Hand-over note after the visit to the kit customer

The customer sells construction kits to families with young children and wants a motorised building block. It has studs on its front, a stud socket at its back, and a studded face on each side that turns. The first model in the kit is a penguin that waddles on bricks fixed to those faces. The penguin's bricks are part of our delivery. Plan for 20,000 sets a year.

What it must fit:
- Studs are 4.9 mm across and 4 mm high on an 8 mm grid. Bricks are 12 mm high without studs and let go at about 20 N.
- The building plans leave the block's body four grid places by ten, and at most 42 mm of depth over its studs. The finished penguin may be 90 mm wide.
- The battery case (two AA cells, 3 V, fused) and the forward-off-reverse switch exist already. They take a two-pole JST XH plug on a two-core lead.

What it must do:
- Turn both faces at about 50 rpm without load, either way, and always in step.
- Walk the penguin forward and backward on a table without falling, for as long as the cells last. Without the battery case the penguin should weigh under 100 g.
- Come to no harm when a child holds or twists a turning face while the motor runs.
- Take a 50 N push wherever a brick is pressed on. When a brick is pulled off, the turning face must stay on.
- Stand the toy tension test, 70 N on the lead. No finger may reach the moving parts inside.

Use is indoors, on tables and floors.

The customer's price leaves us a factory cost of 7 euros a set, bricks included, with tooling written off over three years.

# The design

**What a waddle asks of the drive**

I put the output axis 22 mm above the table and build a foot on each side face, on opposite corners, so that the feet strike in turn. The right foot is a 2 x 4 brick that overhangs its plate. Its outer corner sweeps a radius of 28.4 mm, so it lifts the body by about 6 mm. At the 100 g limit the whole weight may hang on that corner: 0.98 N x 0.0284 m = 0.028 N m. The drive must give this without a rest.

**One motor and one shaft for both sides**

A motor for each side would soon drift out of step. One shaft runs through the block and both plates are keyed to its flats.

A stock toy gear motor would be the cheapest drive, but most have no clutch. A clutch added outside it would have to sit in each plate, and the sides could then slip apart. So I buy a bare brushed motor of size 130 and build the train round it.

**Standing the motor up beside the shaft**

With spur gears alone the motor would lie across the block. Its shaft is 38 mm long, and four grid places leave 29 mm between the walls. The motor therefore stands upright, and a crown gear turns the drive through 90 degrees.

The motor's axis lies 7.7 mm behind the output axis, which leaves 1.3 mm between its pinion and the output shaft. Its front face is only 31.6 mm above the table. Low and toward the back, it offsets the bricks on the front. I estimate the centre of mass at 22 mm from the back and 35 mm up, close to the output axis at 22.4 mm from the back.

**110 to 1 in five stages**

The slow winding runs at 5,500 rpm on 3 V. The stages are 10:25, three times 10:26, and 12:30, or 109.9 to 1, so the output turns at 50 rpm. Without a rest the motor gives 0.8 mN m. At an assumed efficiency of 55 % that is 0.0008 x 109.9 x 0.55 = 0.048 N m, against the 0.028 needed.

All teeth are module 0.5. The four compound gears share two 1.5 mm steel pins under the output shaft, each pin 10.5 mm from it. The gears' tips clear the shaft by 0.3 mm. The crown and fourth gears are PA6 and the rest acetal, so of the five meshes only that of the second and third gears runs like on like. Those two are identical and share a mould.

The output shaft runs in plain bearings moulded in the gear case. With 1 N at the foot's outer end, 36.5 mm from the middle, the nearer bearing carries 1 x (36.5 + 11.3) / 22.6 = 2.1 N, and the last teeth add at most 0.028 / 0.0075 = 3.7 N. On 5.4 x 1.8 mm that is 0.6 MPa at 14 mm/s. Ball bearings would add cost, so I keep to greased ABS, but its wear isn't shown yet and is to be tested.

**A clutch that keeps the feet in step**

A child's twist enters at the output, so the clutch belongs there. On a faster gear, the friction of the stages between would add to what the last teeth must take. Three sprung arms inside the 30-tooth output wheel rest in 15 flutes of the shaft. Both plates stay fixed to that shaft, so a slip never changes their relation.

I aim for 0.08 to 0.1 N m, an estimate still to be tested. Walking needs 0.028. The stalled motor would give 0.0021 x 109.9 x 0.55 = 0.127, so at 3 V the clutch slips first. On cells run down below about 3 x 0.1 / 0.127 = 2.4 V the motor may stall instead. At 0.1 N m the last teeth carry 0.1 / 0.0075 = 13 N.

**Plates that hold longer than a brick**

Each plate is 31.8 mm square with sixteen studs. It slides on the shaft until the tip meets its roof, and two snap fingers drop 0.35 mm deep into notches. A screw would hold harder, but adds a part and a hole among the studs. The fingers' release ramps stand at 75 degrees. At 70 I estimate that a plate would come off at 35 N: more than the 20 N of a brick, but less than the 47 N that a brick pulled off centre can put on the snap. A ramp multiplies the fingers' spring force by m = (tan a + f) / (1 - f tan a). But a finger's tip tilts by about 5 degrees as it bends clear, so ramps of 70 and 75 degrees end up at 65 and 70. At an assumed friction f of 0.2, m is then 4.1 and 6.5. The pull also acts inside the fingers' middle, and spreads them with about 0.14 of its own force. So I estimate 35 x (1 / 4.1 + 0.14) / (1 / 6.5 + 0.14) = 46 N to pull a plate off, still just short of the 47 N. Friction weighs heavily here: at 0.15 the same fingers would let go at about 39 N, and from 0.27 the ramps can lock.

A skirt on the plate's back stands 0.6 mm off the shell and props the plate when a brick is pressed on off centre.

**A shell that is also a brick**

The body is 31.8 x 79.8 x 33 mm, parted 11 mm from the back. The base holds the socket and the cover carries forty studs. Seven hooks join them, so there are no shell screws. The cover's grooves run from the hooks' ledges out through the studded face, so a plain two-plate mould forms them.

The gear case fits between base floor and cover roof with 0.1 mm at each side, and backs part of the roof when bricks are pressed on. It keeps the grease in.

**The lead**

Two cores run from the plug to the motor's tabs, with a 100 nF capacitor across them to damp brush noise. Solder must not carry the pull. A knot bears on a slotted rib of the base, and a web takes the force to the end wall: 70 N / (1.1 x 5.2 mm) = 12 MPa in compression. The pull acts above the web, so bending comes on top and may be the larger part. A blade of the cover closes the slot. No wire crosses a turning joint.

**Fourteen moulds for nineteen pieces**

At 20,000 sets a year and this cost, printed or machined gears are out. Every plastic piece is injection moulded, with 0.5 degrees of draft on shells, plates and bricks. One mould serves both plates, one the second and third gears, and one all four plain 2 x 4 bricks. Shells, case, plates and bricks are ABS. Motor, pins, screws, capacitor, lead and plug are bought.

**Assembly and service**

1. Press the pinion on the motor shaft.
2. Lay the left case half open side up. Add pins, crown gear, motor, the other gears, output shaft and output wheel, and grease teeth, pins, clutch and journals.
3. Close with the right half and two screws, and solder on the capacitor.
4. Lower the drive into the base, solder the knotted lead and press it into its slot.
5. Snap on the cover, then the plates, then the bricks.

For repair the plates pull off, and a thin blade in each groove pushes its hook back.

**Check against the brief**

- Size: met. The body keeps to four places by ten, is 37 mm deep over studs, of 42 allowed, and the penguin is 81 mm wide, of 90.
- Studs and bricks: sizes met, with studs of 4.9 x 4 mm on 8 mm and bricks 12 mm high. That bricks let go at about 20 N isn't shown; pull tests must set their grip.
- Mass: met by estimate, 78 g against the limit of 100.
- Both directions, in step: met.
- Speed: 50 rpm at the motor's nominal speed. The drag of the greased train takes something off, so this is to be tested.
- Supply and plug: met. Starting takes 0.36 A and the plug carries 3 A.
- Walking: torque is met by estimate, even on cells down to 1 V each, where the stalled motor still gives 0.127 x 2 / 3 = 0.085 N m against 0.028; staying upright counts as missed in reverse, elsewhere it is to be tested. Without a toe I expect that the penguin can fall on its face in reverse on a grippy surface, at a friction of about 0.5 or more. So a 2 x 4 brick sits across the two lowest rows of studs on its front, level with the body's underside, and reaches 12 mm further forward. Reverse stays missed until tests show that this toe reaches far enough and doesn't drag.
- Held or twisted face: missed for long holds. The clutch should limit the last teeth to 13 N, but their root stress is still to be worked out, and the motor then draws about 0.3 A against the 0.17 A it bears without a rest. There is no thermal fuse; the clicking is the only warning, and on weak cells that stall the motor even this is missing. The motor needs a self-resetting thermal cut-out on its can, in series with the lead. Still to be worked out are its seat, as the can's bare side stands only 2.4 mm from the cover, the way of its wires round the gear case, and its temperature, which hold tests must set. It adds a bought part and its soldering. The model that follows doesn't have it, and it must be in before release. The arms' life is to be tested.
- 50 N push: missed by estimate at the outer ends of both feet, elsewhere to be tested. The cover's roof has no backing above the gear case's step, 46 mm up, and its bending there has to be worked out. On a plate's corner stud, 17 mm out, the push levers over the skirt and pulls on the snap with 50 x 7 / 10 = 35 N, against the estimated 46 N that release it. On the right foot's outermost stud, 23.3 mm out, it would be 50 x 13.3 / 10 = 67 N, and on the left foot's, 22.2 mm out, 50 x 12.2 / 10 = 61 N, so the snap must hold more than 67 N or the feet overhang less.
- Face stays on when a brick is pulled: missed by estimate off centre. A central pull of 20 N is well below the estimated 46 N. But the left foot's brick is centred 13.4 mm off the axis. Levered over the far side of the skirt, its pull could put 20 x (13.4 + 10) / 10 = 47 N on the snap, unless the hub's fit on the flats takes the tilt. The release ramps don't surely hold that, and at a friction of 0.15 they would not. The snap needs still steeper ramps or a deeper catch before release, and pull tests must set them. The plates come off harder for repair, and not at all if the ramps lock.
- Lead, 70 N: to be tested, once the bending in rib and web is worked out.
- Fingers: met. The gears are enclosed, and the gap behind a plate is 2.6 mm, too narrow for the 5.6 mm tip of the smallest toy test finger.
- Cost: not costed, so the 7 euros aren't shown. Bought parts, moulding, assembly and fourteen moulds spread over 60,000 sets must be added up before release. Shared moulds, plain bearings, snaps and a directly switched motor serve it.

Two smaller trade-offs remain. The bricks' 0.08 mm grip needs moulds tuned to 0.02 mm. A bare plate's corners sweep 22.4 mm, so without feet they just touch the table.

design.py (build123d, millimetres) builds the pieces and their assembly, and ends with product, the parts list, where each made piece names the folder of its shop programs. Its other words: bodies: what moves as one, the first standing still; joins: how the copies of a body hold; joints: a tree, each at 0 in the pose drawn; couples: gears, screws, belts and cables; rolls: how it runs on the floor; cables: drawn only; order: each copy with the way it comes from, and how far; show: about six seconds of the product at work; along: threaded on before the wire is fixed; wobbles: wheels off centre; yearly: how many are made in a year; spec: the ratings, loads, sizes and flows of such a product; drives: what moves each axis; tools: tool points with their payload. Part 1 of 2:

FILE: design.py
"""Ugoku Block motor module, built as the walking penguin."""

import math

from build123d import *


DRAFT = 0.5
TAPER = math.tan(math.radians(DRAFT))
INSIDE_R, LEAD_IN, FINE_LEAD_IN = 0.3, 0.3, 0.15
STANDING = (Align.CENTER, Align.CENTER, Align.MIN)

# Stud system: round studs on a square grid, gripped in channels between rim and ribs
PITCH = 8
STUD_D, STUD_H, STUD_R = 4.9, 4, 0.8
STUD_CORE_D = 2.4
STUD_GRIP = 0.08  # a brick's interference across a stud; it needs moulds tuned to 0.02
SOCKET_GRIP = 0.03  # that of the module's socket, whose low walls are stiffer
CHANNEL, SOCKET_CHANNEL = STUD_D - STUD_GRIP, STUD_D - SOCKET_GRIP
RIB_SLOT = 1.1  # cores out a rib
BRICK_GAP = 0.2
WALL = 1.4
ROOF = 1.2

# Bricks
BRICK_H, BRICK_R, RIM_R = 12, 0.7, 0.4
SLOPE_LOW = 6.5  # height of the slope brick's low edge

# Shell: X across, Y along, Z from the socket's mouth to the studded face
COLUMNS, ROWS = 4, 10
WIDTH, LENGTH = COLUMNS * PITCH - BRICK_GAP, ROWS * PITCH - BRICK_GAP
DEPTH, SEAM = 33, 11
SHELL_R, FACE_R = 0.5, 0.2
TRAY_R = 0.8
SOCKET_DEPTH = 4.6
FLOOR_TOP = SOCKET_DEPTH + ROOF
RIB_W, RIB_BREAK, RIB_RUN_IN = PITCH - SOCKET_CHANNEL, 2, 0.4  # the ribs' outer ends run into the rim
RIB_END_R, RIB_EDGE_R = 2, 0.4
RIB_L = ((ROWS - 1) * PITCH + SOCKET_CHANNEL - RIB_BREAK) / 2 + RIB_RUN_IN
FLUTE_R, FLUTE_DEPTH = 1.5, 0.2
GROOVE_W, GROOVE_DEPTH, LEDGE = 3, 2.3, 16
GROOVE_YS = (-4 * PITCH, 0, 4 * PITCH)
GROOVE_WALL, WINDOW_H = 1.1, 3
HOOK_W, HOOK_T, HOOK_PLAY = 2.5, 1.1, 0.1
HOOK_CATCH, HOOK_LAND, HOOK_HEAD = 0.4, 0.3, 2.3
LATCH_MARGIN = 0.2  # how far a barb travels past its catch
SHAFT_SLOT_W = 11.6
LEAD_D, LEAD_OFFSET = 1.4, 2.6
NOTCH_W, NOTCH_H = 1.8, 3.2
NOTCH_FLARE = 0.4
PINCH_Y, PINCH_SLOT = 33.5, 1.2  # slotted rib, in line with the notch, on which the lead's knot bears
PINCH_W, PINCH_T, PINCH_TOP = 6.8, 1.6, LEDGE - 0.2  # it stands between the slots of two socket ribs
CHEEK_T, CHEEK_L = 1.1, 2.6
KEEPER_W = 6  # blade of the cover that closes the slot
LOCATOR_T, LOCATOR_L, LOCATOR_H, LOCATOR_PLAY = 1.2, 3, 4.5, 0.15  # ribs that place the gear case
LOCATOR_YS = (-25, -11, 12)  # two flank the output axis, clear of the screw wells

# Output axis, side plates and feet
AXIS_DEPTH, AXIS_HEIGHT = 22.4, 22
AXIS_Y = AXIS_HEIGHT - LENGTH / 2
PLATE_STUDS, PLATE_H, PLATE_R = 4, 6, 0.3
PLATE_X = 18.5
PLATE_ANGLE = -11
HUB_D, HUB_PLAY, HUB_PAD_W, PLATE_RIB_T = 8.6, 0.1, 2, 1
SKIRT_D, SKIRT_T, SKIRT_OUT, SKIRT_WINDOW = 20, 1.2, 2, 7  # meets the shell when a brick is pressed on off centre
# Two tapered snap fingers keep a plate on the shaft; 7 long from root to barb, they are strained 1.4 % as they pass
FINGER_W, FINGER_T, FINGER_ROOT, FINGER_KNEE, FINGER_L = 4.4, 1.05, 1.6, -4.2, 6
FINGER_CATCH, FINGER_LAND, FINGER_ENTRY, FINGER_RELEASE = 0.35, 0.2, 45, 75  # steep, as a brick pulled off centre levers on the snap
FOOT_SLIP = 1.3

# Output shaft: ends of 5.4 with flats 3.7 apart, as on toy gear motors
SHAFT_D, SHAFT_FLATS, SHAFT_BODY_D, SHAFT_CORE_D = 5.4, 3.7, 6.6, 2
SHAFT_LEDGE = 4.9  # across the ledges that the fingers catch
SHAFT_TIP = PLATE_X + PLATE_H - ROOF
SHAFT_GATE_X, SHAFT_GATE_D = 1.7, 1.2  # pin gate on one tip
RUNNING_PLAY, END_PLAY = 0.2, 0.15
FINGER_FACE, FINGER_BARB = (SHAFT_LEDGE + HUB_PLAY) / 2, FINGER_CATCH + HUB_PLAY / 2
ENTRY_L, RELEASE_L = (FINGER_BARB / math.tan(math.radians(angle)) for angle in (FINGER_ENTRY, FINGER_RELEASE))
FINGER_CREST = ENTRY_L + FINGER_LAND - FINGER_L

# Gear train, 110 to 1, for 50 rpm; Z runs along the shafts from the shell's middle
# The motor lies low and against the back, so that the figure stays upright as it walks. Its gears
# hang under the output shaft, two on each of two pins, and it stands left of the middle to give them room.
MOTOR_X, MOTOR_RISE, JOINT = -7.7, 9.6, -2  # the gear case parts in the plane of the motor's axis
MODULE, PRESSURE_ANGLE, BACKLASH, SHIFT = 0.5, 20, 0.08, 0.4
# Long wheel teeth keep every contact ratio near 1.2 or over with all play taken up
WHEEL_ADDENDUM, PINION_DEDENDUM, STUB_ADDENDUM = 1.2, 1.4, 0.9
PINION_TEETH, CROWN_TEETH, WHEEL_TEETH = 10, 25, 26
LAST_PINION, OUTPUT_WHEEL = 12, 30
RATIO = CROWN_TEETH / PINION_TEETH * (WHEEL_TEETH / PINION_TEETH) ** 3 * OUTPUT_WHEEL / LAST_PINION
GEAR_PLAY, GEAR_END_PLAY, CROWN_END_PLAY = 0.1, 0.1, 0.05  # the crown's teeth press it against its boss
CROWN_D, CROWN_BACK, CROWN_ROOT, CROWN_TIP = 14, JOINT - 4.5, JOINT - 3.3, JOINT - 2.1
CROWN_TOOTH = [(5.8, 0.7, 0.3), (6.3, 1.24, 0.32), (6.95, 1.5, 0.16)]  # radius, width at the root and at the tip
MIDDLE_WHEEL_T, MIDDLE_L, FOURTH_WHEEL_T = 1.8, 4.5, 2.2  # the second and third gears are alike
THIRD_Z, FOURTH_Z, OUTPUT_ZS = 1.55, 3.7, (6.25, 10.25)  # the wheels' left faces, and both of the output wheel
SECOND_Z = FOURTH_Z - GEAR_END_PLAY - MIDDLE_L
GEAR_HUB_D, GEAR_HUB_L = 3.4, 0.2
GATES, GATE_CIRCLE, GATE_DIMPLE_D, GATE_DIMPLE = 3, 7.6, 1.8, 0.2  # dimples that sink the scars of the pin gates
PINION_L, PINION_FLOOR, PINION_BORE = 6.5, 1.1, 1.99
PINION_FROM_TIP = PINION_L - PINION_FLOOR
PIN_D, PIN_L, PIN_PLAY, PIN_END_ROOM = 1.5, 20, 0.05, 0.3  # ISO 2338
SECOND_PIN_FROM = WIDTH / 2 - WALL - PIN_END_ROOM - PIN_L  # this pin passes through the right half, and the cover's wall keeps it in
GEAR_BORE = PIN_D + GEAR_PLAY

# Slip clutch: three sprung arms of the output wheel rest in flutes of the shaft
CLUTCH_TORQUES = (0.08, 0.1)
CLUTCH_D, CLUTCH_PLAY, CLUTCH_CATCH, CLUTCH_ARMS, CLUTCH_FLUTES = 6.2, 0.1, 0.25, 3, 15
CLUTCH_FLANKS = (55, 43)  # toward an arm's tip and toward its root; a push from the tip helps to lift the arm, so that flank is steeper
CLUTCH_NOSE, CLUTCH_ROOM = 0.2, 0.05
ARM_R = (CLUTCH_D + CLUTCH_PLAY) / 2
ARM_ROOT_T, ARM_TIP_T, WHEEL_RIM_R, PAD_CORNER_R = 1.2, 0.8, 5.35, 0.7
ARM_TIP, ARM_ROOT, PAD_FROM, PAD_TO = -8, 64, 70, 98  # degrees from an arm's nose

# Motor of size 130; Z runs along its shaft from the front face
MOTOR_D, MOTOR_FLATS, MOTOR_L, MOTOR_CAP_L = 20.1, 15.1, 25, 4.8
MOTOR_SHAFT_D, MOTOR_SHAFT_L, MOTOR_SHAFT_OUT = 2, 38, 10
KNURL_D, KNURL_FROM, KNURL_L, KNURL_RIDGES, KNURL_RIDGE_W = 2.08, 5.5, 3.5, 10, 0.3
NOSE_D, NOSE_L, TAIL_D, TAIL_L, TAIL_FLAT = 6.15, 1.7, 10, 2.3, 3.55
TERMINAL_W, TERMINAL_H = 8.5, 1.4
TAB_SPAN, TAB_L, TAB_W, TAB_T = 13, 3, 2, 0.3
CAN_T, MAGNET_BORE, MAGNET_W, MAGNET_L = 0.6, 13.4, 11, 12
ARMATURE_D, ARMATURE_L, ARMATURE_Z, POLE_T = 12.6, 9, -10, 1
COIL_W, COIL_T, COIL_L, COIL_RADIUS = 5, 2.8, 13, 3.4
COMMUTATOR_D, COMMUTATOR_L, SPACER_L, BRUSH_L = 4, 4.5, 1.2, 7.5
CAPACITOR_D, CAPACITOR_T, CAPACITOR_LEG_D = 4.5, 2.2, 0.5
CAPACITOR_DROP, CAPACITOR_LIFT, CAPACITOR_SPAN = 5, 1.5, 10
TAB_Y, TAB_Z = MOTOR_FLATS / 2 + TERMINAL_H + TAB_T / 2, MOTOR_CAP_L / 2 - MOTOR_L
# The slow winding at 3 V, torques in N m. Rated is what it gives without a rest: 0.17 A, a quarter of a watt of heat
MOTOR_RPM, MOTOR_RATED, MOTOR_STALL, GEAR_EFFICIENCY = 5500, 0.0008, 0.0021, 0.55

# Gear case: origin on the output axis, X toward the studded face, Y toward the motor
CASE_HALF, CASE_WALL, CASE_FLOOR, CASE_PLAY = 11.8, 1, 1.2, 0.1
CASE_INSIDE = CASE_HALF - CASE_FLOOR
CASE_FRONT = DEPTH - ROOF - CASE_PLAY - AXIS_DEPTH
CASE_BACK = FLOOR_TOP + CASE_PLAY - AXIS_DEPTH
CASE_NECK = 2 * MOTOR_X - CASE_BACK
MOTOR_PLAY, NOSE_PLAY, MOTOR_END_ROOM, CASE_BOTTOM, CASE_STEP = 0.1, 0.05, 0.2, -19.8, 24
CASE_TOP = MOTOR_RISE + MOTOR_L + MOTOR_END_ROOM + CASE_WALL
CASE_NOSE_R, CASE_CORNER_R, CASE_TOP_R, CASE_STEP_R, CASE_EDGE_R = 8.5, 3.5, 1.5, 0.5, 0.8
CASE_BOSS_D, CASE_RIB_T = 6.4, 1.2
BULKHEAD_Y, CRADLE_YS = MOTOR_RISE - MOTOR_PLAY - CASE_RIB_T / 2, (13.5, 27)
WINDOW_FROM, WINDOW_HALF, CAN_WINDOW_W = 29, 7.3, 11
COLLAR_D, COLLAR_BORE, COLLAR_END, BEARING_END = 11.3, 9.2, 15.6, 12.2
THRUST_D, THRUST_FACE = 8.6, OUTPUT_ZS[1] + END_PLAY
PIN_BOSS_D, PIN_BOSS_CORE_D, PIN_BOSS_RIB_T = 3.6, 1.6, 1
SCREW_D, SCREW_L, SCREW_HEAD_D, SCREW_HEAD_H = 2.2, 9.5, 4.2, 1.8
SCREW_PILOT, SCREW_CLEAR, SCREW_WELL, SCREW_SEAT = 1.8, 2.4, 4.6, 4
SPIGOT_D, SPIGOT_H, SPIGOT_PLAY, PILOT_DEPTH = 4.4, 1.2, 0.15, 6.2
SCREW_SPOTS = [(CASE_BACK + CASE_CORNER_R, CASE_BOTTOM + CASE_CORNER_R), (CASE_FRONT - CASE_CORNER_R, CASE_STEP - CASE_CORNER_R)]

# Plug: JST XHP-2
PLUG_W, PLUG_L, PLUG_T, PLUG_PITCH = 5.7, 7.5, 4.1, 2.5
PLUG_RIB, PLUG_KEY_L, PLUG_KEY_SPAN, PLUG_HOLE = 0.8, 5.5, 3.7, 0.9
PLUG_CAVITY, PLUG_CAVITY_L = 1.8, 3.5
PLUG_PLACE = Location((-32, -86), 90)

# Course of the lead inside, from the slotted rib: an overhand knot and a slack bow; then each core parts to its tab
LEAD_KNOT = [(-0.4, 0.3, -2), (-2.3, -0.3, -5.6), (-1.2, -0.9, -8), (1.5, -0.2, -8.8), (3.3, 1.6, -6.6),
             (0.7, 3.4, -3.4), (-2.8, 1.9, -1.4), (-2.7, -1.8, -1.6), (0.2, -2.4, -4.2), (0.2, 2.6, -6.9)]
LEAD_BOW = [(0.5, 11.5, -7.5), (0.5, 14, -11.5)]
# Course of the lead outside the module: x, y, z and its twist
LEAD_ARCH = [(-5.5, 11.5, 82.5, -60), (-11, 9, 87, -55), (-21, 4.5, 93, -5), (-30, -1, 94, 8), (-43, -10, 89, 8), (-57, -19, 77, 15), (-66, -25, 68.5, 45), (-76, -31, 57.5, 80)]
LEAD_TAIL = [(-85, -43, 38, 120), (-82, -63, 15, 160), (-66, -79, 3, 180), (-48, -85, 1.5, 180)]


def polar(radius, angle):
    return Vector(radius, 0).rotate(Axis.Z, angle)


def direction(way):
    return math.degrees(math.atan2(way.Y, way.X))


def centres(pinion, wheel):
    return MODULE * (pinion + wheel) / 2


# Places of the gear pins: the crown's lies on the motor's axis, and both lie as far from the output, so that the third gear clears it
PIN_RADIUS = centres(LAST_PINION, OUTPUT_WHEEL)
CROWN_AT = Vector(MOTOR_X, -math.sqrt(PIN_RADIUS**2 - MOTOR_X**2))
SECOND_AT = polar(PIN_RADIUS, direction(CROWN_AT) + 2 * math.degrees(math.asin(centres(PINION_TEETH, WHEEL_TEETH) / (2 * PIN_RADIUS))))
PINS = [  # place, the left and right faces between which its gears run, the pin's left end
    (CROWN_AT, (CROWN_BACK - CROWN_END_PLAY, THIRD_Z + MIDDLE_L + GEAR_END_PLAY), -PIN_L / 2),
    (SECOND_AT, (SECOND_Z - GEAR_END_PLAY, THRUST_FACE), SECOND_PIN_FROM),
]

# Places of the pin gates: in a gear's back, and in each pad of the output wheel
GEAR_GATES = [polar(GATE_CIRCLE / 2, 360 / GATES * k) for k in range(GATES)]
WHEEL_GATES = [polar(WHEEL_RIM_R - GATE_DIMPLE_D / 3, (PAD_FROM + PAD_TO) / 2 + 360 / CLUTCH_ARMS * k) for k in range(CLUTCH_ARMS)]

# Snap stations on the shell's outline, each with its X pointing outward
SNAPS = [Location((side * WIDTH / 2, y), 90 - side * 90) for side in (1, -1) for y in GROOVE_YS] + [Location((0, LENGTH / 2), 90)]
HOOK_FACE = -WALL - HOOK_PLAY - (LEDGE - SEAM) * TAPER
BARB_Z = LEDGE + LATCH_MARGIN


def level(z):
    return Plane.XY.offset(z)


def edges_at(builder, z):
    """The edges that lie flat at a height."""
    return [edge for edge in builder.edges() if all(abs((edge @ t).Z - z) < 1e-4 for t in (0, 0.5, 1))]


def make_stud():
    with BuildPart() as stud:
        with BuildSketch():
            Circle(STUD_D / 2)
        extrude(amount=STUD_H, taper=DRAFT)
        fillet(stud.edges().sort_by(Axis.Z)[-1], STUD_R)
    return stud.part


def make_stud_core():
    """The hollow under a stud, from the stud's foot."""
    with BuildPart() as core:
        with BuildSketch(level(-ROOF)):
            Circle(STUD_CORE_D / 2)
        extrude(amount=STUD_H, taper=DRAFT)
    return core.part


def stud_grid(columns, rows, z, y=0):
    return [Pos(0, y, z) * spot for spot in GridLocations(PITCH, PITCH, columns, rows).local_locations]


def socket_size(studs, channel):
    return (studs - 1) * PITCH + channel


def make_socket_rib():
    """One length of rib, tip on Z = 0, with rounded ends and a shallow flute."""
    spread = 2 * SOCKET_DEPTH * TAPER
    with BuildPart() as rib:
        with BuildSketch(level(SOCKET_DEPTH)):
            Rectangle(RIB_W + spread, RIB_L)
        extrude(amount=-SOCKET_DEPTH, taper=DRAFT)
        fillet(rib.edges().group_by(Axis.Z)[0].filter_by(Axis.X), RIB_END_R)
        flanks = rib.faces().sort_by(Axis.X)
        fillet(flanks[0].edges() + flanks[-1].edges() - edges_at(rib, SOCKET_DEPTH), RIB_EDGE_R)
        with BuildSketch(Plane.XZ):
            with Locations((0, FLUTE_DEPTH - FLUTE_R)):
                Circle(FLUTE_R)
        extrude(amount=RIB_L, both=True, mode=Mode.SUBTRACT)
    return rib.part


def make_hook():
    """A snap hook at its station: a post on the floor, with a barb that faces outward."""
    top, back = LEDGE + HOOK_HEAD, HOOK_FACE - HOOK_T
    tip = HOOK_FACE + HOOK_PLAY + HOOK_CATCH
    with BuildPart() as hook:
        with BuildSketch(Plane.XZ):
            Polygon((back - (top - FLOOR_TOP) * TAPER, FLOOR_TOP), (-WALL / 2, FLOOR_TOP), (-WALL / 2, SEAM), (HOOK_FACE, SEAM), (HOOK_FACE, BARB_Z), (tip, BARB_Z), (tip, BARB_Z + HOOK_LAND), (HOOK_FACE - HOOK_PLAY, top), (back, top), align=None)
        extrude(amount=HOOK_W, both=True)
        with BuildSketch(level(FLOOR_TOP)):
            Rectangle(PITCH, HOOK_W + 2 * (LEDGE - FLOOR_TOP) * TAPER)
        extrude(amount=DEPTH - FLOOR_TOP, taper=DRAFT, mode=Mode.INTERSECT)
    return hook.part


def make_base():
    rib_spots = GridLocations(PITCH, RIB_L + RIB_BREAK, COLUMNS - 1, 2).local_locations
    rib, hook = make_socket_rib(), make_hook()
    with BuildPart() as base:
        with BuildSketch(level(SEAM)):
            RectangleRounded(WIDTH, LENGTH, SHELL_R)
        extrude(amount=-SEAM, taper=DRAFT)
        fillet(edges_at(base, 0), FACE_R)
        # Socket for four by ten studs
        with BuildSketch():
            Rectangle(socket_size(COLUMNS, SOCKET_CHANNEL), socket_size(ROWS, SOCKET_CHANNEL))
        extrude(amount=SOCKET_DEPTH, taper=DRAFT, mode=Mode.SUBTRACT)
        with Locations(rib_spots):
            add(rib)
        # Tray for the drive
        with BuildSketch(level(SEAM)):
            RectangleRounded(WIDTH - 2 * WALL, LENGTH - 2 * WALL, TRAY_R)
        extrude(amount=FLOOR_TOP - SEAM, taper=DRAFT, mode=Mode.SUBTRACT)
        fillet(edges_at(base, FLOOR_TOP), INSIDE_R)
        with BuildSketch(level(FLOOR_TOP)):
            with Locations(rib_spots):
                SlotOverall(RIB_L - 2 * WALL, RIB_SLOT, rotation=90)
        extrude(amount=WALL - FLOOR_TOP, taper=DRAFT, mode=Mode.SUBTRACT)
        with Locations(SNAPS):
            add(hook)
        # Ribs that place the gear case sideways and lengthwise
        with BuildSketch(level(FLOOR_TOP)):
            with Locations([(side * (CASE_HALF + LOCATOR_PLAY + LOCATOR_L / 2), y) for side in (1, -1) for y in LOCATOR_YS]):
                Rectangle(LOCATOR_L, LOCATOR_T)
            with Locations([(side * PITCH / 2, AXIS_Y + CASE_TOP + LOCATOR_PLAY) for side in (1, -1)]):
                Rectangle(LOCATOR_T, LOCATOR_L, align=(Align.CENTER, Align.MIN))
        extrude(amount=LOCATOR_H, taper=DRAFT)
        with BuildSketch(level(FLOOR_TOP)):
            with Locations([(side * PITCH / 2, AXIS_Y + CASE_BOTTOM - LOCATOR_PLAY) for side in (1, -1)]):
                Rectangle(LOCATOR_T, WALL, align=(Align.CENTER, Align.MAX))
        extrude(amount=SEAM - FLOOR_TOP, taper=DRAFT)
        # Rib that stops the lead's knot, with two cheeks that guide the lead to the notch and a web that carries the pull to the end wall
        cheek = (NOTCH_W + CHEEK_T) / 2
        with BuildSketch(level(FLOOR_TOP)):
            with Locations((PITCH / 2, PINCH_Y)):
                Rectangle(PINCH_W, PINCH_T)
            with Locations([(LEAD_OFFSET + side * cheek, PINCH_Y) for side in (1, -1)]):
                Rectangle(CHEEK_T, CHEEK_L, align=(Align.CENTER, Align.MIN))
        extrude(amount=PINCH_TOP - FLOOR_TOP, taper=DRAFT)
        with BuildSketch(level(FLOOR_TOP)):
            with Locations((LEAD_OFFSET + cheek, PINCH_Y)):
                Rectangle(CHEEK_T, (LENGTH - WALL) / 2 - PINCH_Y, align=(Align.CENTER, Align.MIN))
        extrude(amount=SEAM - FLOOR_TOP, taper=DRAFT)
        with BuildSketch(Plane(origin=(LEAD_OFFSET, PINCH_Y, 0), x_dir=(1, 0, 0), z_dir=(0, -1, 0))):
            Polygon((0, SEAM), (PINCH_SLOT / 2, SEAM), (PINCH_SLOT / 2, SEAM + 2 * LEAD_D), (NOTCH_W / 2, PINCH_TOP), (0, PINCH_TOP), align=None)
            mirror(about=Plane.YZ)
        extrude(amount=PINCH_T, both=True, mode=Mode.SUBTRACT)
    return base.part


def make_groove():
    """The groove at a snap station, from the hook's ledge out through the studded face."""
    with BuildPart() as groove:
        with BuildSketch(level(DEPTH)):
            Rectangle(2 * GROOVE_DEPTH + 2 * (DEPTH - LEDGE) * TAPER, GROOVE_W + (DEPTH - LEDGE) * TAPER)
        extrude(amount=LEDGE - DEPTH, taper=DRAFT)
    return groove.part


def make_groove_backing():
    """The wall behind a groove, with a window in which the hook can bend."""
    wall = GROOVE_WALL + (DEPTH - LEDGE) * TAPER
    with BuildPart() as backing:
        with BuildSketch(level(DEPTH - ROOF)):
            with Locations((-WALL / 2, 0)):
                Rectangle(GROOVE_DEPTH + wall - WALL / 2, GROOVE_W + 2 * wall, align=(Align.MAX, Align.CENTER))
        extrude(amount=LEDGE - (DEPTH - ROOF), taper=DRAFT)
        with BuildSketch(level(LEDGE)):
            with Locations((-GROOVE_DEPTH - wall / 2, 0)):
                Rectangle(2 * wall, GROOVE_W)
        extrude(amount=WINDOW_H, taper=DRAFT, mode=Mode.SUBTRACT)
    return backing.part


def make_cover_blank():
    with BuildPart() as blank:
        with BuildSketch(level(SEAM)):
            RectangleRounded(WIDTH, LENGTH, SHELL_R)
        extrude(amount=DEPTH - SEAM, taper=DRAFT)
    return blank.part


def make_cover():
    studs = stud_grid(COLUMNS, ROWS, DEPTH)
    blank, backing, groove, stud, core = make_cover_blank(), make_groove_backing(), make_groove(), make_stud(), make_stud_core()
    with BuildPart() as cover:
        add(blank)
        fillet(edges_at(cover, DEPTH), FACE_R)
        with BuildSketch(level(SEAM)):
            RectangleRounded(WIDTH - 2 * WALL, LENGTH - 2 * WALL, TRAY_R)
        extrude(amount=DEPTH - ROOF - SEAM, taper=DRAFT, mode=Mode.SUBTRACT)
        fillet(edges_at(cover, DEPTH - ROOF), INSIDE_R)
        with Locations(SNAPS):
            add(backing)
            add(groove, mode=Mode.SUBTRACT)
        # Slots that pass over the gear case's collars
        mouth = SHAFT_SLOT_W / 2 + (AXIS_DEPTH - SEAM) * TAPER
        with BuildSketch(Plane.YZ):
            with BuildLine(Location((AXIS_Y, AXIS_DEPTH))):
                arch = CenterArc((0, 0), SHAFT_SLOT_W / 2, DRAFT, 180 - 2 * DRAFT)
                Polyline(arch @ 1, (-mouth, SEAM - AXIS_DEPTH), (mouth, SEAM - AXIS_DEPTH), arch @ 0)
            make_face()
        extrude(amount=WIDTH, both=True, mode=Mode.SUBTRACT)
        # Notch for the lead, with a flared mouth
        with BuildSketch(Plane.XZ.offset(-LENGTH / 2)):
            with Locations((LEAD_OFFSET, SEAM)):
                SlotOverall(2 * NOTCH_H, NOTCH_W, rotation=90)
                Trapezoid(NOTCH_W + 2 * NOTCH_FLARE, LEAD_D, 60, align=(Align.CENTER, Align.MIN))
        extrude(amount=WALL + HOOK_T, mode=Mode.SUBTRACT)
        # Blade that keeps the lead in its slot
        with BuildSketch(level(DEPTH - ROOF)):
            with Locations((LEAD_OFFSET, PINCH_Y)):
                Rectangle(KEEPER_W, LOCATOR_T)
        extrude(amount=LEDGE - (DEPTH - ROOF), taper=DRAFT)
        # Studs of the front face
        with Locations(studs):
            add(stud)
            add(core, mode=Mode.SUBTRACT)
    return cover.part


def make_brick_body(length, sloped=False):
    """A brick two studs wide, rim on Z = 0; a sloped one has one row of studs and falls toward +Y."""
    studs = stud_grid(length, 1, BRICK_H, -PITCH / 2) if sloped else stud_grid(length, 2, BRICK_H)
    stud, core = make_stud(), make_stud_core()
    fall = Plane(origin=(0, 0, BRICK_H), x_dir=(1, 0, 0), z_dir=(0, BRICK_H - SLOPE_LOW, PITCH))
    # Two channels, and the slot that divides the rib between them
    with BuildPart() as hollow:
        with BuildSketch():
            with GridLocations(PITCH, PITCH, 1, 2):
                Rectangle(socket_size(length, CHANNEL), CHANNEL)
            SlotOverall(length * PITCH - CHANNEL, RIB_SLOT)
        extrude(amount=BRICK_H - ROOF, taper=DRAFT)
        if sloped:
            split(bisect_by=fall.offset(-ROOF), keep=Keep.BOTTOM)
    with BuildPart() as brick:
        with BuildSketch():
            Rectangle(length * PITCH - BRICK_GAP, 2 * PITCH - BRICK_GAP)
        extrude(amount=BRICK_H, taper=DRAFT)
        if sloped:
            split(bisect_by=fall, keep=Keep.BOTTOM)
        fillet(brick.edges() - edges_at(brick, 0), BRICK_R)
        fillet(edges_at(brick, 0), RIM_R)
        add(hollow.part, mode=Mode.SUBTRACT)
        with Locations(studs):
            add(stud)
            add(core, mode=Mode.SUBTRACT)
    return brick.part


def make_long_brick():
    return make_brick_body(4)


def make_short_brick():
    return make_brick_body(3)


def make_slope_brick():
    return make_brick_body(4, sloped=True)


def flatted(d, flats):
    with BuildSketch() as section:
        Circle(d / 2)
        Rectangle(2 * d, flats, mode=Mode.INTERSECT)
    return section.sketch


def hub_flat(z):
    """Half the hub's width across its flats, which run on as the backs of the fingers."""
    return FINGER_FACE + FINGER_T + (z + FINGER_L) * TAPER


def make_finger():
    """Grows out of the hub's wall; its barb drops into a notch of the shaft, and ramps out when pulled."""
    crest, bore = FINGER_FACE - FINGER_BARB, (SHAFT_FLATS + HUB_PLAY) / 2 + (PLATE_H - ROOF - FINGER_ROOT) * TAPER
    with BuildPart() as finger:
        with BuildSketch(Plane.YZ):
            Polygon((bore, FINGER_ROOT), (FINGER_FACE, FINGER_KNEE), (FINGER_FACE, FINGER_CREST + RELEASE_L), (crest, FINGER_CREST), (crest, FINGER_CREST - FINGER_LAND), (FINGER_FACE, -FINGER_L), (hub_flat(-FINGER_L), -FINGER_L), (hub_flat(FINGER_ROOT), FINGER_ROOT), align=None)
        extrude(amount=FINGER_W, both=True)
        with BuildSketch(level(FINGER_ROOT)):
            Rectangle(FINGER_W, HUB_D)
        extrude(amount=-FINGER_L - FINGER_ROOT, taper=DRAFT, mode=Mode.INTERSECT)
    return finger.part


def make_side_plate():
    size, studs, depth = PLATE_STUDS * PITCH - BRICK_GAP, stud_grid(PLATE_STUDS, PLATE_STUDS, PLATE_H), PLATE_H - ROOF
    mouth = HUB_PLAY + 2 * depth * TAPER
    stud, core, finger = make_stud(), make_stud_core(), make_finger()
    hub, key = flatted(HUB_D, 2 * hub_flat(depth)), flatted(SHAFT_D + mouth, SHAFT_FLATS + mouth)
    with BuildPart() as plate:
        with BuildSketch():
            Rectangle(size, size)
        extrude(amount=PLATE_H, taper=DRAFT)
        fillet(plate.edges() - edges_at(plate, 0), PLATE_R)
        # Hollow back with a skirt, a hub and four ribs
        with BuildSketch():
            RectangleRounded(size - 2 * WALL, size - 2 * WALL, TRAY_R)
        extrude(amount=depth, taper=DRAFT, mode=Mode.SUBTRACT)
        with BuildSketch(level(depth)):
            Circle(SKIRT_D / 2)
        extrude(amount=-depth - SKIRT_OUT, taper=DRAFT)
        with BuildSketch(level(-SKIRT_OUT)):
            Circle(SKIRT_D / 2 - SKIRT_T + (depth + SKIRT_OUT) * TAPER)
        extrude(amount=depth + SKIRT_OUT, taper=DRAFT, mode=Mode.SUBTRACT)
        with BuildSketch(Plane.YZ):
            Trapezoid(SKIRT_WINDOW + 2 * SKIRT_OUT, SKIRT_OUT, 45, align=(Align.CENTER, Align.MAX))
        extrude(amount=SKIRT_D, both=True, mode=Mode.SUBTRACT)
        with BuildSketch(level(depth)):
            Rectangle(size - WALL, PLATE_RIB_T)
            Rectangle(PLATE_RIB_T, size - WALL)
        extrude(amount=FINGER_ROOT - depth, taper=DRAFT)
        with BuildSketch(level(depth)):
            add(hub)
        extrude(amount=-depth, taper=DRAFT)
        # The hub slides on the flats of the shaft, until the shaft's tip meets the roof and the fingers catch
        extrude(key, amount=depth, taper=DRAFT, mode=Mode.SUBTRACT)
        chamfer([edge for edge in edges_at(plate, 0) if (edge @ 0).length < SHAFT_BODY_D / 2], LEAD_IN)
        # A shallow groove in the roof clears the scar of the shaft's gate
        with BuildSketch(level(depth)):
            SlotCenterToCenter(2 * SHAFT_GATE_X, GATE_DIMPLE_D)
        extrude(amount=GATE_DIMPLE, mode=Mode.SUBTRACT)
        # The hub is cut back to the fingers' roots, but for two pads that guide it
        with BuildSketch():
            Rectangle(HUB_D + WALL, HUB_D)
            Rectangle(HUB_D + WALL, HUB_PAD_W, mode=Mode.SUBTRACT)
        extrude(amount=FINGER_ROOT, mode=Mode.SUBTRACT)
        with PolarLocations(0, 2):
            add(finger)
        with Locations(studs):
            add(stud)
            add(core, mode=Mode.SUBTRACT)
    return plate.part


def gear_outline(teeth, pinion):
    """Involute teeth, one centred on +X. Pinions are shifted outward and wheels as far inward; the smallest are stubbed."""
    shift, addendum, dedendum = (SHIFT, STUB_ADDENDUM if teeth <= PINION_TEETH else 1, PINION_DEDENDUM) if pinion else (-SHIFT, WHEEL_ADDENDUM, 1.25)
    angle, pitch = math.radians(PRESSURE_ANGLE), MODULE * teeth / 2
    base, tip, root = pitch * math.cos(angle), pitch + MODULE * (shift + addendum), pitch + MODULE * (shift - dedendum)
    thickness = MODULE * (math.pi / 2 + 2 * shift * math.tan(angle)) - BACKLASH / 2

    def flank(radius, middle, side):
        at = math.acos(min(1, base / radius))
        return polar(radius, middle + side * math.degrees(thickness / (2 * pitch) + math.tan(angle) - angle - math.tan(at) + at))

    foot, step = root + 0.3 * MODULE, 360 / teeth
    start = max(base, foot)
    with BuildSketch() as outline:
        with BuildLine():
            for k in range(teeth):
                for side in (-1, 1):
                    ThreePointArc([flank(radius, k * step, side) for radius in (start, (start + tip) / 2, tip)])
                    if start > foot:
                        Line(flank(foot, k * step, side), flank(start, k * step, side))
                Line(flank(tip, k * step, -1), flank(tip, k * step, 1))
                ThreePointArc(flank(foot, k * step, 1), polar(root, (k + 0.5) * step), flank(foot, (k + 1) * step, -1))
        make_face()
    return outline.sketch


def make_motor_pinion():
    """A cap, pressed lightly over the fine knurl of the motor's shaft until its floor meets the tip."""
    teeth = gear_outline(PINION_TEETH, True)
    with BuildPart() as pinion:
        extrude(teeth, amount=PINION_L)
        Cylinder(PINION_BORE / 2, PINION_FROM_TIP, align=STANDING, mode=Mode.SUBTRACT)
        chamfer(pinion.faces().sort_by(Axis.Z)[0].inner_wires()[0].edges(), FINE_LEAD_IN)
    return pinion.part


def make_crown_tooth():
    """The flanks open toward the rim, as the pinion's pressure angle grows there."""
    with BuildPart() as tooth:
        for radius, root, tip in CROWN_TOOTH:
            with BuildSketch(Plane.YZ.offset(radius)):
                Polygon((-root / 2, CROWN_ROOT - CROWN_BACK), (root / 2, CROWN_ROOT - CROWN_BACK), (tip / 2, CROWN_TIP - CROWN_BACK), (-tip / 2, CROWN_TIP - CROWN_BACK), align=None)
        loft(ruled=True)
    return tooth.part


def make_compound_gear(wheel, wheel_t, pinion_teeth, length):
    """A wheel with its flat back on Z = 0, its pinion, and a short hub that bears on what stands next on the pin."""
    pinion = gear_outline(pinion_teeth, True)
    with BuildPart() as gear:
        extrude(wheel, amount=wheel_t)
        extrude(pinion, amount=length - GEAR_HUB_L)
        Cylinder(GEAR_HUB_D / 2, length, align=STANDING)
        Hole(GEAR_BORE / 2)
        chamfer(gear.faces().sort_by(Axis.Z)[0].inner_wires()[0].edges(), FINE_LEAD_IN)
        with Locations(GEAR_GATES):
            Cylinder(GATE_DIMPLE_D / 2, GATE_DIMPLE, align=STANDING, mode=Mode.SUBTRACT)
    return gear.part


def make_crown_gear():
    with BuildSketch() as disc:
        Circle(CROWN_D / 2)
    blank, tooth = make_compound_gear(disc.sketch, CROWN_ROOT - CROWN_BACK, PINION_TEETH, THIRD_Z - GEAR_END_PLAY - CROWN_BACK), make_crown_tooth()
    with BuildPart() as gear:
        add(blank)
        with PolarLocations(0, CROWN_TEETH):
            add(tooth)
    return gear.part


def make_middle_gear():
    return make_compound_gear(gear_outline(WHEEL_TEETH, False), MIDDLE_WHEEL_T, PINION_TEETH, MIDDLE_L)


def make_fourth_gear():
    return make_compound_gear(gear_outline(WHEEL_TEETH, False), FOURTH_WHEEL_T, LAST_PINION, OUTPUT_ZS[1] - FOURTH_Z)


def clutch_wedge(tip, back):
    """The section of an arm's nose, or of a flute, from one radius out to another."""
    nose = CLUTCH_D / 2 - CLUTCH_CATCH
    steep, shallow = ([(radius, side * (CLUTCH_NOSE / 2 + (radius - nose) / math.tan(math.radians(flank)))) for radius in (tip, back)] for side, flank in zip((-1, 1), CLUTCH_FLANKS))
    return steep + shallow[::-1]


def clutch_arm():
    """A pad that centres the wheel on the shaft, and the curved arm that springs from it without a step, its nose on +X."""
    root, tip = ARM_R + ARM_ROOT_T, ARM_R + ARM_TIP_T
    rim = WHEEL_RIM_R + INSIDE_R
    with BuildSketch() as arm:
        with BuildLine():
            ThreePointArc(polar(ARM_R, ARM_TIP), polar(ARM_R, ARM_ROOT), polar(ARM_R, PAD_TO))
            Line(polar(ARM_R, PAD_TO), polar(rim, PAD_TO))
            ThreePointArc(polar(rim, PAD_TO), polar(rim, PAD_FROM), polar(rim, ARM_ROOT))
            Line(polar(rim, ARM_ROOT), polar(WHEEL_RIM_R, ARM_ROOT))
            SagittaArc(polar(WHEEL_RIM_R, ARM_ROOT), polar(root, ARM_ROOT), (root - WHEEL_RIM_R) / 2)
            ThreePointArc(polar(root, ARM_ROOT), polar((root + tip) / 2, (ARM_ROOT + ARM_TIP) / 2), polar(tip, ARM_TIP))
            Line(polar(tip, ARM_TIP), polar(ARM_R, ARM_TIP))
        make_face()
        Polygon(*clutch_wedge(CLUTCH_D / 2 - CLUTCH_CATCH, ARM_R), align=None)
    return arm.sketch


def make_output_wheel():
    teeth, arm = gear_outline(OUTPUT_WHEEL, False), clutch_arm()
    with BuildPart() as wheel:
        with BuildSketch() as section:
            add(teeth)
            Circle(WHEEL_RIM_R, mode=Mode.SUBTRACT)
            with PolarLocations(0, CLUTCH_ARMS):
                add(arm)
            fillet([section.vertices().sort_by_distance(polar(WHEEL_RIM_R, PAD_TO + 360 / CLUTCH_ARMS * k))[0] for k in range(CLUTCH_ARMS)], PAD_CORNER_R)
        extrude(amount=OUTPUT_ZS[1] - OUTPUT_ZS[0])
        # Lead-in under the noses
        with Locations((0, 0, LEAD_IN / 2)):
            Cone(CLUTCH_D / 2 - CLUTCH_ROOM, CLUTCH_D / 2 - CLUTCH_ROOM - LEAD_IN, LEAD_IN, mode=Mode.SUBTRACT)
        with Locations(WHEEL_GATES):
            Cylinder(GATE_DIMPLE_D / 2, GATE_DIMPLE, align=STANDING, mode=Mode.SUBTRACT)
    return wheel.part


def make_output_shaft():
    seat, shoulder = OUTPUT_ZS[0] - CLUTCH_ROOM, OUTPUT_ZS[1]
    flat, ledge, floor, catch = SHAFT_FLATS / 2, SHAFT_LEDGE / 2, FINGER_FACE - FINGER_BARB, PLATE_X + FINGER_CREST + END_PLAY
    end = [(SHAFT_D, BEARING_END), (SHAFT_D / 2, BEARING_END), (floor, BEARING_END + SHAFT_D / 2 - floor), (floor, catch), (ledge, catch + RELEASE_L * FINGER_CATCH / FINGER_BARB),
           (ledge, PLATE_X + FINGER_KNEE - LEAD_IN), (flat, PLATE_X + FINGER_ROOT - LEAD_IN), (flat, SHAFT_TIP), (SHAFT_D, SHAFT_TIP)]
    with BuildPart() as shaft:
        with BuildSketch(level(seat)):
            Circle(SHAFT_BODY_D / 2)
        extrude(amount=-shoulder - seat, taper=DRAFT)
        # Fluted seat of the output wheel
        with BuildSketch(level(seat)):
            Circle(CLUTCH_D / 2)
            with PolarLocations(0, CLUTCH_FLUTES):
                Polygon(*clutch_wedge(CLUTCH_D / 2 - CLUTCH_CATCH - CLUTCH_ROOM, CLUTCH_D / 2), align=None, mode=Mode.SUBTRACT)
        extrude(amount=shoulder - seat)
        for side in (1, -1):
            with BuildSketch(level(side * shoulder)):
                Circle(SHAFT_D / 2)
            extrude(amount=side * (SHAFT_TIP - shoulder))
        # Flats that rise in a long ramp to the ledges, and notches for the fingers of the plates
        with BuildSketch(Plane.YZ):
            Polygon(*end, align=None)
            mirror(about=Plane.YZ)
            mirror(about=Plane.XZ)
        extrude(amount=SHAFT_D, both=True, mode=Mode.SUBTRACT)
        ends = shaft.edges().group_by(Axis.Z)
        chamfer(ends[0] + ends[-1], LEAD_IN)
        # Cored from both ends
        for side in (1, -1):
            with BuildSketch(level(side * SHAFT_TIP)):
                Circle(SHAFT_CORE_D / 2)
            extrude(amount=side * (WALL - SHAFT_TIP), taper=DRAFT, mode=Mode.SUBTRACT)
    return shaft.part


def case_outline(inset=0):
    """Wide round the gears and narrow along the motor; the hollow corner has a negative radius."""
    front, back, neck = CASE_FRONT - inset, CASE_BACK + inset, CASE_NECK - inset
    bottom, step, top = CASE_BOTTOM + inset, CASE_STEP - inset, CASE_TOP - inset
    corners = [((front, bottom), CASE_NOSE_R), ((front, step), CASE_CORNER_R), ((neck, step), -CASE_STEP_R), ((neck, top), CASE_TOP_R), ((back, top), CASE_TOP_R), ((back, bottom), CASE_CORNER_R)]
    with BuildSketch() as outline:
        Polygon(*[corner for corner, _ in corners], align=None)
        for corner, radius in corners:
            fillet(outline.vertices().sort_by_distance(corner)[0], abs(radius - inset))
    return outline.sketch


def make_case_blank(side):
    outline = case_outline()
    with BuildPart() as blank:
        with BuildSketch(level(JOINT)):
            add(outline)
        extrude(amount=side * CASE_HALF - JOINT, taper=DRAFT)
        fillet(edges_at(blank, side * CASE_HALF), CASE_EDGE_R)
        with BuildSketch(level(side * CASE_HALF)):
            Circle(COLLAR_D / 2)
        extrude(amount=side * (COLLAR_END - CASE_HALF), taper=DRAFT)
    return blank.part


def make_case_half(side):
    """What both halves of the gear case share; side is 1 for the right and -1 for the left."""
    blank, room, floor = make_case_blank(side), case_outline(CASE_WALL), level(side * CASE_INSIDE)
    with BuildPart() as half:
        add(blank)
        with BuildSketch(level(JOINT)):
            add(room)
        extrude(amount=side * CASE_INSIDE - JOINT, taper=DRAFT, mode=Mode.SUBTRACT)
        fillet(edges_at(half, side * CASE_INSIDE), INSIDE_R)
        # Plain bearing of the output shaft, between a thrust face and a collar in which the fingers of a plate turn
        with BuildSketch(floor):
            Circle(THRUST_D / 2)
        extrude(amount=side * (THRUST_FACE - CASE_INSIDE))
        with BuildSketch(level(side * COLLAR_END)):
            Circle(COLLAR_BORE / 2)
        extrude(amount=side * (BEARING_END - COLLAR_END), taper=DRAFT, mode=Mode.SUBTRACT)
        Hole((SHAFT_D + RUNNING_PLAY) / 2)
        # Bulkhead, cradle ribs and screw bosses
        with BuildSketch(floor):
            for y, front in ((BULKHEAD_Y, CASE_FRONT), (CRADLE_YS[0], CASE_FRONT), (CRADLE_YS[1], CASE_NECK)):
                with Locations(((front + CASE_BACK) / 2, y)):
                    Rectangle(front - CASE_BACK - CASE_WALL, CASE_RIB_T)
            with Locations(SCREW_SPOTS):
                Circle(CASE_BOSS_D / 2)
        extrude(amount=JOINT - side * CASE_INSIDE, taper=DRAFT)
        # Seats for the motor's nose, can and tail
        seat, flat, across = MOTOR_D / 2 + MOTOR_PLAY, MOTOR_FLATS / 2 + MOTOR_PLAY, Plane(origin=(MOTOR_X, 0, JOINT), x_dir=(1, 0, 0), z_dir=(0, 1, 0))
        for y in CRADLE_YS:
            with BuildSketch(across.offset(y)):
                Circle(seat)
                Polygon((flat + seat * TAPER, 0), (flat, seat), (-flat, seat), (-flat - seat * TAPER, 0), (-flat, -seat), (flat, -seat), align=None, mode=Mode.INTERSECT)
            extrude(amount=CASE_RIB_T, both=True, mode=Mode.SUBTRACT)
        for y, d in ((BULKHEAD_Y, NOSE_D + NOSE_PLAY), (CASE_TOP - CASE_WALL / 2, TAIL_D + MOTOR_PLAY)):
            with BuildSketch(across.offset(y)):
                Circle(d / 2)
            extrude(amount=CASE_WALL, both=True, mode=Mode.SUBTRACT)
        # Window for the motor's terminals
        with BuildSketch(level(JOINT)):
            with Locations((CASE_NECK, WINDOW_FROM)):
                Rectangle(4 * CASE_WALL, CASE_TOP - WINDOW_FROM + CASE_WALL, align=(Align.CENTER, Align.MIN))
        extrude(amount=side * WINDOW_HALF, taper=DRAFT, mode=Mode.SUBTRACT)
        # Bosses with holes for the gear pins; a deep boss is cored from outside
        for place, faces, pin_from in PINS:
            face, bottom = faces[side > 0], side * PIN_END_ROOM + pin_from + PIN_L * (side > 0)
            spare = CASE_HALF - side * bottom - CASE_WALL
            with BuildSketch(floor):
                with Locations(place):
                    Circle(PIN_BOSS_D / 2)
            extrude(amount=face - side * CASE_INSIDE, taper=DRAFT)
            if spare > CASE_WALL:
                with BuildSketch(level(side * CASE_HALF)):
                    with Locations(place):
                        Circle(PIN_BOSS_CORE_D / 2)
                extrude(amount=-side * spare, taper=DRAFT, mode=Mode.SUBTRACT)
            with BuildSketch(level(face)):
                with Locations(place):
                    Circle((PIN_D + PIN_PLAY) / 2)
            extrude(amount=bottom - face, mode=Mode.SUBTRACT)
            chamfer(half.edges().filter_by(GeomType.CIRCLE).sort_by_distance((place.X, place.Y, face))[0], LEAD_IN)
    return half.part


def make_left_case():
    tray = make_case_half(-1)
    with BuildPart() as half:
        add(tray)
        # Two ribs tie the tall boss of the second gear's pin to the walls
        with BuildSketch(level(-CASE_INSIDE)):
            for angle, reach in ((0, CASE_FRONT - SECOND_AT.X), (-90, SECOND_AT.Y - CASE_BOTTOM)):
                with Locations(Location(SECOND_AT + polar(PIN_BOSS_D / 3, angle), angle)):
                    Rectangle(reach - PIN_BOSS_D / 3 - CASE_WALL / 2, PIN_BOSS_RIB_T, align=(Align.MIN, Align.CENTER))
        extrude(amount=CASE_INSIDE + JOINT, taper=DRAFT)
        # Window that the motor's can fills, and through which it sheds heat
        with BuildSketch(level(2 * INSIDE_R - CASE_INSIDE)):
            with Locations((MOTOR_X, MOTOR_RISE + MOTOR_L / 2)):
                Rectangle(CAN_WINDOW_W, MOTOR_L + 1.5 * MOTOR_PLAY)
        extrude(amount=-2 * CASE_FLOOR, taper=DRAFT, mode=Mode.SUBTRACT)
        # Spigots that enter the right half, with pilot holes for the screws
        with Locations([(x, y, JOINT) for x, y in SCREW_SPOTS]):
            Cylinder(SPIGOT_D / 2, SPIGOT_H, align=STANDING)
        chamfer(edges_at(half, JOINT + SPIGOT_H), LEAD_IN)
        with BuildSketch(level(-CASE_HALF)):
            with Locations(SCREW_SPOTS):
                Circle(SCREW_WELL / 2)
        extrude(amount=CASE_HALF + JOINT - PILOT_DEPTH, taper=DRAFT, mode=Mode.SUBTRACT)
        with BuildSketch(level(JOINT + SPIGOT_H)):
            with Locations(SCREW_SPOTS):
                Circle(SCREW_PILOT / 2)
        extrude(amount=-SPIGOT_H - PILOT_DEPTH, taper=DRAFT, mode=Mode.SUBTRACT)
    return half.part


def make_right_case():
    tray = make_case_half(1)
    with BuildPart() as half:
        add(tray)
        # Sockets for the spigots, and wells for the screw heads
        with Locations([(x, y, JOINT) for x, y in SCREW_SPOTS]):
            Cylinder((SPIGOT_D + SPIGOT_PLAY) / 2, SPIGOT_H + SPIGOT_PLAY, align=STANDING, mode=Mode.SUBTRACT)
            Hole(SCREW_CLEAR / 2)
        with BuildSketch(level(CASE_HALF)):
            with Locations(SCREW_SPOTS):
                Circle(SCREW_WELL / 2)
        extrude(amount=JOINT + SCREW_SEAT - CASE_HALF, taper=DRAFT, mode=Mode.SUBTRACT)
    return half.part


def make_motor_can():
    """Drawn steel can with its bush and two magnets."""
    outside, inside = flatted(MOTOR_D, MOTOR_FLATS), flatted(MOTOR_D - 2 * CAN_T, MOTOR_FLATS - 2 * CAN_T)
    with BuildPart() as can:
        extrude(outside, amount=MOTOR_CAP_L - MOTOR_L)
        fillet(can.edges().group_by(Axis.Z)[-1], CAN_T)
        Cylinder(NOSE_D / 2, NOSE_L, align=STANDING)
        with BuildSketch(level(-CAN_T)):
            add(inside)
        extrude(amount=-MOTOR_L, mode=Mode.SUBTRACT)
        with BuildSketch(level(ARMATURE_Z)):
            Circle((MOTOR_D - CAN_T) / 2)
            Circle(MAGNET_BORE / 2, mode=Mode.SUBTRACT)
            Rectangle(MOTOR_D, MAGNET_W, mode=Mode.INTERSECT)
        extrude(amount=MAGNET_L / 2, both=True)
        Hole((MOTOR_SHAFT_D + PIN_PLAY) / 2)
    return can.part


def make_motor_end_cap():
    """Brush cap with its terminal block, two brushes and their solder tabs."""
    outside, inside, tail = flatted(MOTOR_D, MOTOR_FLATS), flatted(MOTOR_D - 4 * CAN_T, MOTOR_FLATS - 4 * CAN_T), level(-MOTOR_L)
    with BuildPart() as cap:
        with BuildSketch(tail):
            add(outside)
            with Locations((0, MOTOR_FLATS / 2)):
                RectangleRounded(TERMINAL_W, 2 * TERMINAL_H, CAN_T)
        extrude(amount=MOTOR_CAP_L)
        with BuildSketch(tail.offset(2 * CAN_T)):
            add(inside)
        extrude(amount=MOTOR_CAP_L, mode=Mode.SUBTRACT)
        with BuildSketch(tail):
            Circle(TAIL_D / 2)
            with Locations((0, -TAIL_FLAT)):
                Rectangle(TAIL_D, TAIL_D, align=(Align.CENTER, Align.MAX), mode=Mode.SUBTRACT)
        extrude(amount=-TAIL_L)
        with BuildSketch(level(TAB_Z)):
            for side in (1, -1):
                with Locations((side * (TAB_SPAN - TAB_L) / 2, TAB_Y - TAB_T / 2)):
                    Rectangle(TAB_L, TAB_T)
                with Locations((side * (COMMUTATOR_D + TAB_T + PIN_PLAY) / 2, (MOTOR_FLATS - BRUSH_L) / 2 - CAN_T)):
                    Rectangle(TAB_T, BRUSH_L)
        extrude(amount=TAB_W / 2, both=True)
        Hole((MOTOR_SHAFT_D + PIN_PLAY) / 2)
    return cap.part


def make_motor_rotor():
    """Knurled shaft, three wound poles, commutator and thrust spacer."""
    with BuildPart() as rotor:
        with Locations((0, 0, MOTOR_SHAFT_OUT - MOTOR_SHAFT_L)):
            Cylinder(MOTOR_SHAFT_D / 2, MOTOR_SHAFT_L, align=STANDING)
        chamfer(rotor.edges().filter_by(GeomType.CIRCLE), FINE_LEAD_IN)
        with BuildSketch(level(KNURL_FROM)):
            with PolarLocations((KNURL_D - KNURL_RIDGE_W) / 2, KNURL_RIDGES):
                RegularPolygon(KNURL_RIDGE_W / 2, 4)
        extrude(amount=KNURL_L)
        with BuildSketch(level(ARMATURE_Z)):
            Circle(ARMATURE_D / 2)
            Circle(ARMATURE_D / 2 - POLE_T, mode=Mode.SUBTRACT)
            with PolarLocations(ARMATURE_D / 2, 3, 60):
                Rectangle(4 * POLE_T, 2 * POLE_T, mode=Mode.SUBTRACT)
            Circle(COMMUTATOR_D / 2 - POLE_T / 2)
            with PolarLocations(0, 3):
                Rectangle((ARMATURE_D - POLE_T) / 2, 2 * POLE_T, align=(Align.MIN, Align.CENTER))
        extrude(amount=ARMATURE_L / 2, both=True)
        with BuildSketch(level(ARMATURE_Z)):
            with PolarLocations(COIL_RADIUS, 3):
                RectangleRounded(COIL_T, COIL_W, POLE_T)
        extrude(amount=COIL_L / 2, both=True)
        for start, length in ((2 * CAN_T + END_PLAY - MOTOR_L, COMMUTATOR_L), (-CAN_T - END_PLAY - SPACER_L, SPACER_L)):
            with Locations((0, 0, start)):
                Cylinder(COMMUTATOR_D / 2, length, align=STANDING)
    return rotor.part

def make_capacitor():
    """Ceramic disc, with its legs bent out to the motor's tabs."""
    reach = CAPACITOR_SPAN / 2
    with BuildPart() as capacitor:
        Cylinder(CAPACITOR_D / 2, CAPACITOR_T)
        fillet(capacitor.edges().filter_by(GeomType.CIRCLE), CAPACITOR_T / 3)
        for side in (1, -1):
            with BuildLine() as leg:
                FilletPolyline((side, 0, 0), (side * reach, CAPACITOR_DROP / 2, -CAPACITOR_LIFT), (side * reach, CAPACITOR_DROP + TAB_W / 2, -CAPACITOR_LIFT), radius=1)
            with BuildSketch(Plane(leg.line @ 0, z_dir=leg.line % 0)):
                Circle(CAPACITOR_LEG_D / 2)
            sweep(path=leg.line)
    return capacitor.part


def make_plug():
    """Lies flat, wires entering at Y = 0, its two key ribs on top."""
    behind = (Align.CENTER, Align.MAX, Align.MIN)
    with BuildPart() as plug:
        Box(PLUG_W, PLUG_L, PLUG_T, align=behind)
        chamfer(plug.edges().group_by(Axis.Y)[0], LEAD_IN)
        Box(PLUG_W + 2 * PLUG_RIB, PLUG_RIB, PLUG_T, align=behind)
        with Locations([(side * PLUG_KEY_SPAN / 2, -PLUG_L / 2, PLUG_T) for side in (1, -1)]):
            Box(PLUG_RIB, PLUG_KEY_L, PLUG_RIB, align=STANDING)
        with Locations([(side * PLUG_PITCH / 2, -PLUG_L, PLUG_T / 2) for side in (1, -1)]):
            Box(PLUG_HOLE, PLUG_L, PLUG_HOLE, mode=Mode.SUBTRACT)
        with Locations([(side * PLUG_PITCH / 2, 0, PLUG_T / 2) for side in (1, -1)]):
            Box(PLUG_CAVITY, 2 * PLUG_CAVITY_L, PLUG_CAVITY, mode=Mode.SUBTRACT)
    return plug.part


def make_gear_pin():
    with BuildPart() as pin:
        Cylinder(PIN_D / 2, PIN_L, align=STANDING)
        chamfer(pin.edges().filter_by(GeomType.CIRCLE), PIN_D / 10)
    return pin.part


def make_case_screw():
    with BuildPart() as screw:
        with BuildSketch(Plane.XZ):
            Polygon((0, -SCREW_L), (0.2, -SCREW_L), (SCREW_D / 2, 0.8 * SCREW_D - SCREW_L), (SCREW_D / 2, 0), (SCREW_HEAD_D / 2, 0), (SCREW_HEAD_D / 2, 0.6 * SCREW_HEAD_H), (SCREW_HEAD_D / 3, SCREW_HEAD_H), (0, SCREW_HEAD_H), align=None)
        revolve(axis=Axis.Z)
        with BuildSketch(level(SCREW_HEAD_H)):
            Rectangle(SCREW_D, 0.5)
            Rectangle(0.5, SCREW_D)
        extrude(amount=-0.6 * SCREW_HEAD_H, mode=Mode.SUBTRACT)
    return screw.part


def meshed(angle, teeth, at, mate_teeth, mate_at):
    """The angle at which a mate's teeth fall into the gaps of a gear that stands at the given angle."""
    toward = direction(mate_at - at)
    return toward + 180 + (180 - (angle - toward) * teeth) / mate_teeth


FOURTH_ANGLE = meshed(PLATE_ANGLE, OUTPUT_WHEEL, Vector(), LAST_PINION, SECOND_AT)
THIRD_ANGLE = meshed(FOURTH_ANGLE, WHEEL_TEETH, SECOND_AT, PINION_TEETH, CROWN_AT)
SECOND_ANGLE = meshed(THIRD_ANGLE, WHEEL_TEETH, CROWN_AT, PINION_TEETH, SECOND_AT)
CROWN_ANGLE = meshed(SECOND_ANGLE, WHEEL_TEETH, SECOND_AT, PINION_TEETH, CROWN_AT)
ROTOR_ANGLE = (180 - (CROWN_ANGLE - 90) * CROWN_TEETH) / PINION_TEETH

SHELL = Plane(origin=(0, 0, LENGTH / 2), x_dir=(-1, 0, 0), z_dir=(0, 1, 0)).location
DRIVE = Plane(origin=(0, AXIS_DEPTH, AXIS_HEIGHT), x_dir=(0, 1, 0), z_dir=(1, 0, 0)).location
MOTOR = DRIVE * Plane(origin=(MOTOR_X, MOTOR_RISE, JOINT), x_dir=(0, 0, -1), z_dir=(0, -1, 0)).location
OUTPUT = DRIVE * Rot(0, 0, PLATE_ANGLE)
RIGHT_PLATE, LEFT_PLATE = OUTPUT * Pos(0, 0, PLATE_X), OUTPUT * Rot(0, 180, 0) * Pos(0, 0, PLATE_X)
FRONT = SHELL * Pos(0, 0, DEPTH)


def spot(frame, *place):
    return list((frame * Pos(*place)).position)


def heading(before, here, after):
    return ((here - before).normalized() + (after - here).normalized()).normalized()


def lead_core(side):
    """One core of the twin lead, from its tab on the motor to its contact in the plug."""
    course, rib = LEAD_ARCH + LEAD_TAIL, Vector(-LEAD_OFFSET, SEAM + LEAD_D, (LENGTH - PINCH_T) / 2 + PINCH_Y)
    inside = [rib + Vector(0, 0, PINCH_T), rib + Vector(0, 0, PINCH_T / 2), *[rib + Vector(row) for row in LEAD_KNOT + LEAD_BOW], Vector(spot(MOTOR, 0, TAB_Y, TAB_Z))]
    way, across = [([rib.X, rib.Y + side * LEAD_D / 2, LENGTH - WALL / 2], [-0.2, 0, 1])], Vector(0, side, 0)
    for before, here, after in zip(inside, inside[1:], inside[2:]):
        along = heading(after, here, before)
        across = (across - along * across.dot(along)).normalized()
        way.insert(0, (list(here + across * LEAD_D / 2), list(along)))
    tab = math.copysign(1, -across.X)
    way.insert(0, (spot(MOTOR, tab * (TAB_SPAN - TAB_W) / 2, TAB_Y + LEAD_D / 2, TAB_Z), [0.9 * tab, 0.7, 1]))
    middles = [Vector(-LEAD_OFFSET, SEAM + LEAD_D, LENGTH), *[Vector(row[:3]) for row in course], Vector(spot(PLUG_PLACE, 0, 0, PLUG_T / 2))]
    for before, here, after, row in zip(middles, middles[1:], middles[2:], course):
        along = heading(before, here, after)
        across = along.cross(Vector(0, 0, 1)).normalized().rotate(Axis((0, 0, 0), along), row[3])
        way.append((list(here + across * side * LEAD_D / 2), list(along)))
    way += [(spot(PLUG_PLACE, side * PLUG_PITCH / 2, y, PLUG_T / 2), [1, 0, 0]) for y in (0, -PLUG_CAVITY_L)]
    return {"d": LEAD_D, "finish": "white plastic", "through": [["frame", place, along] for place, along in way]}
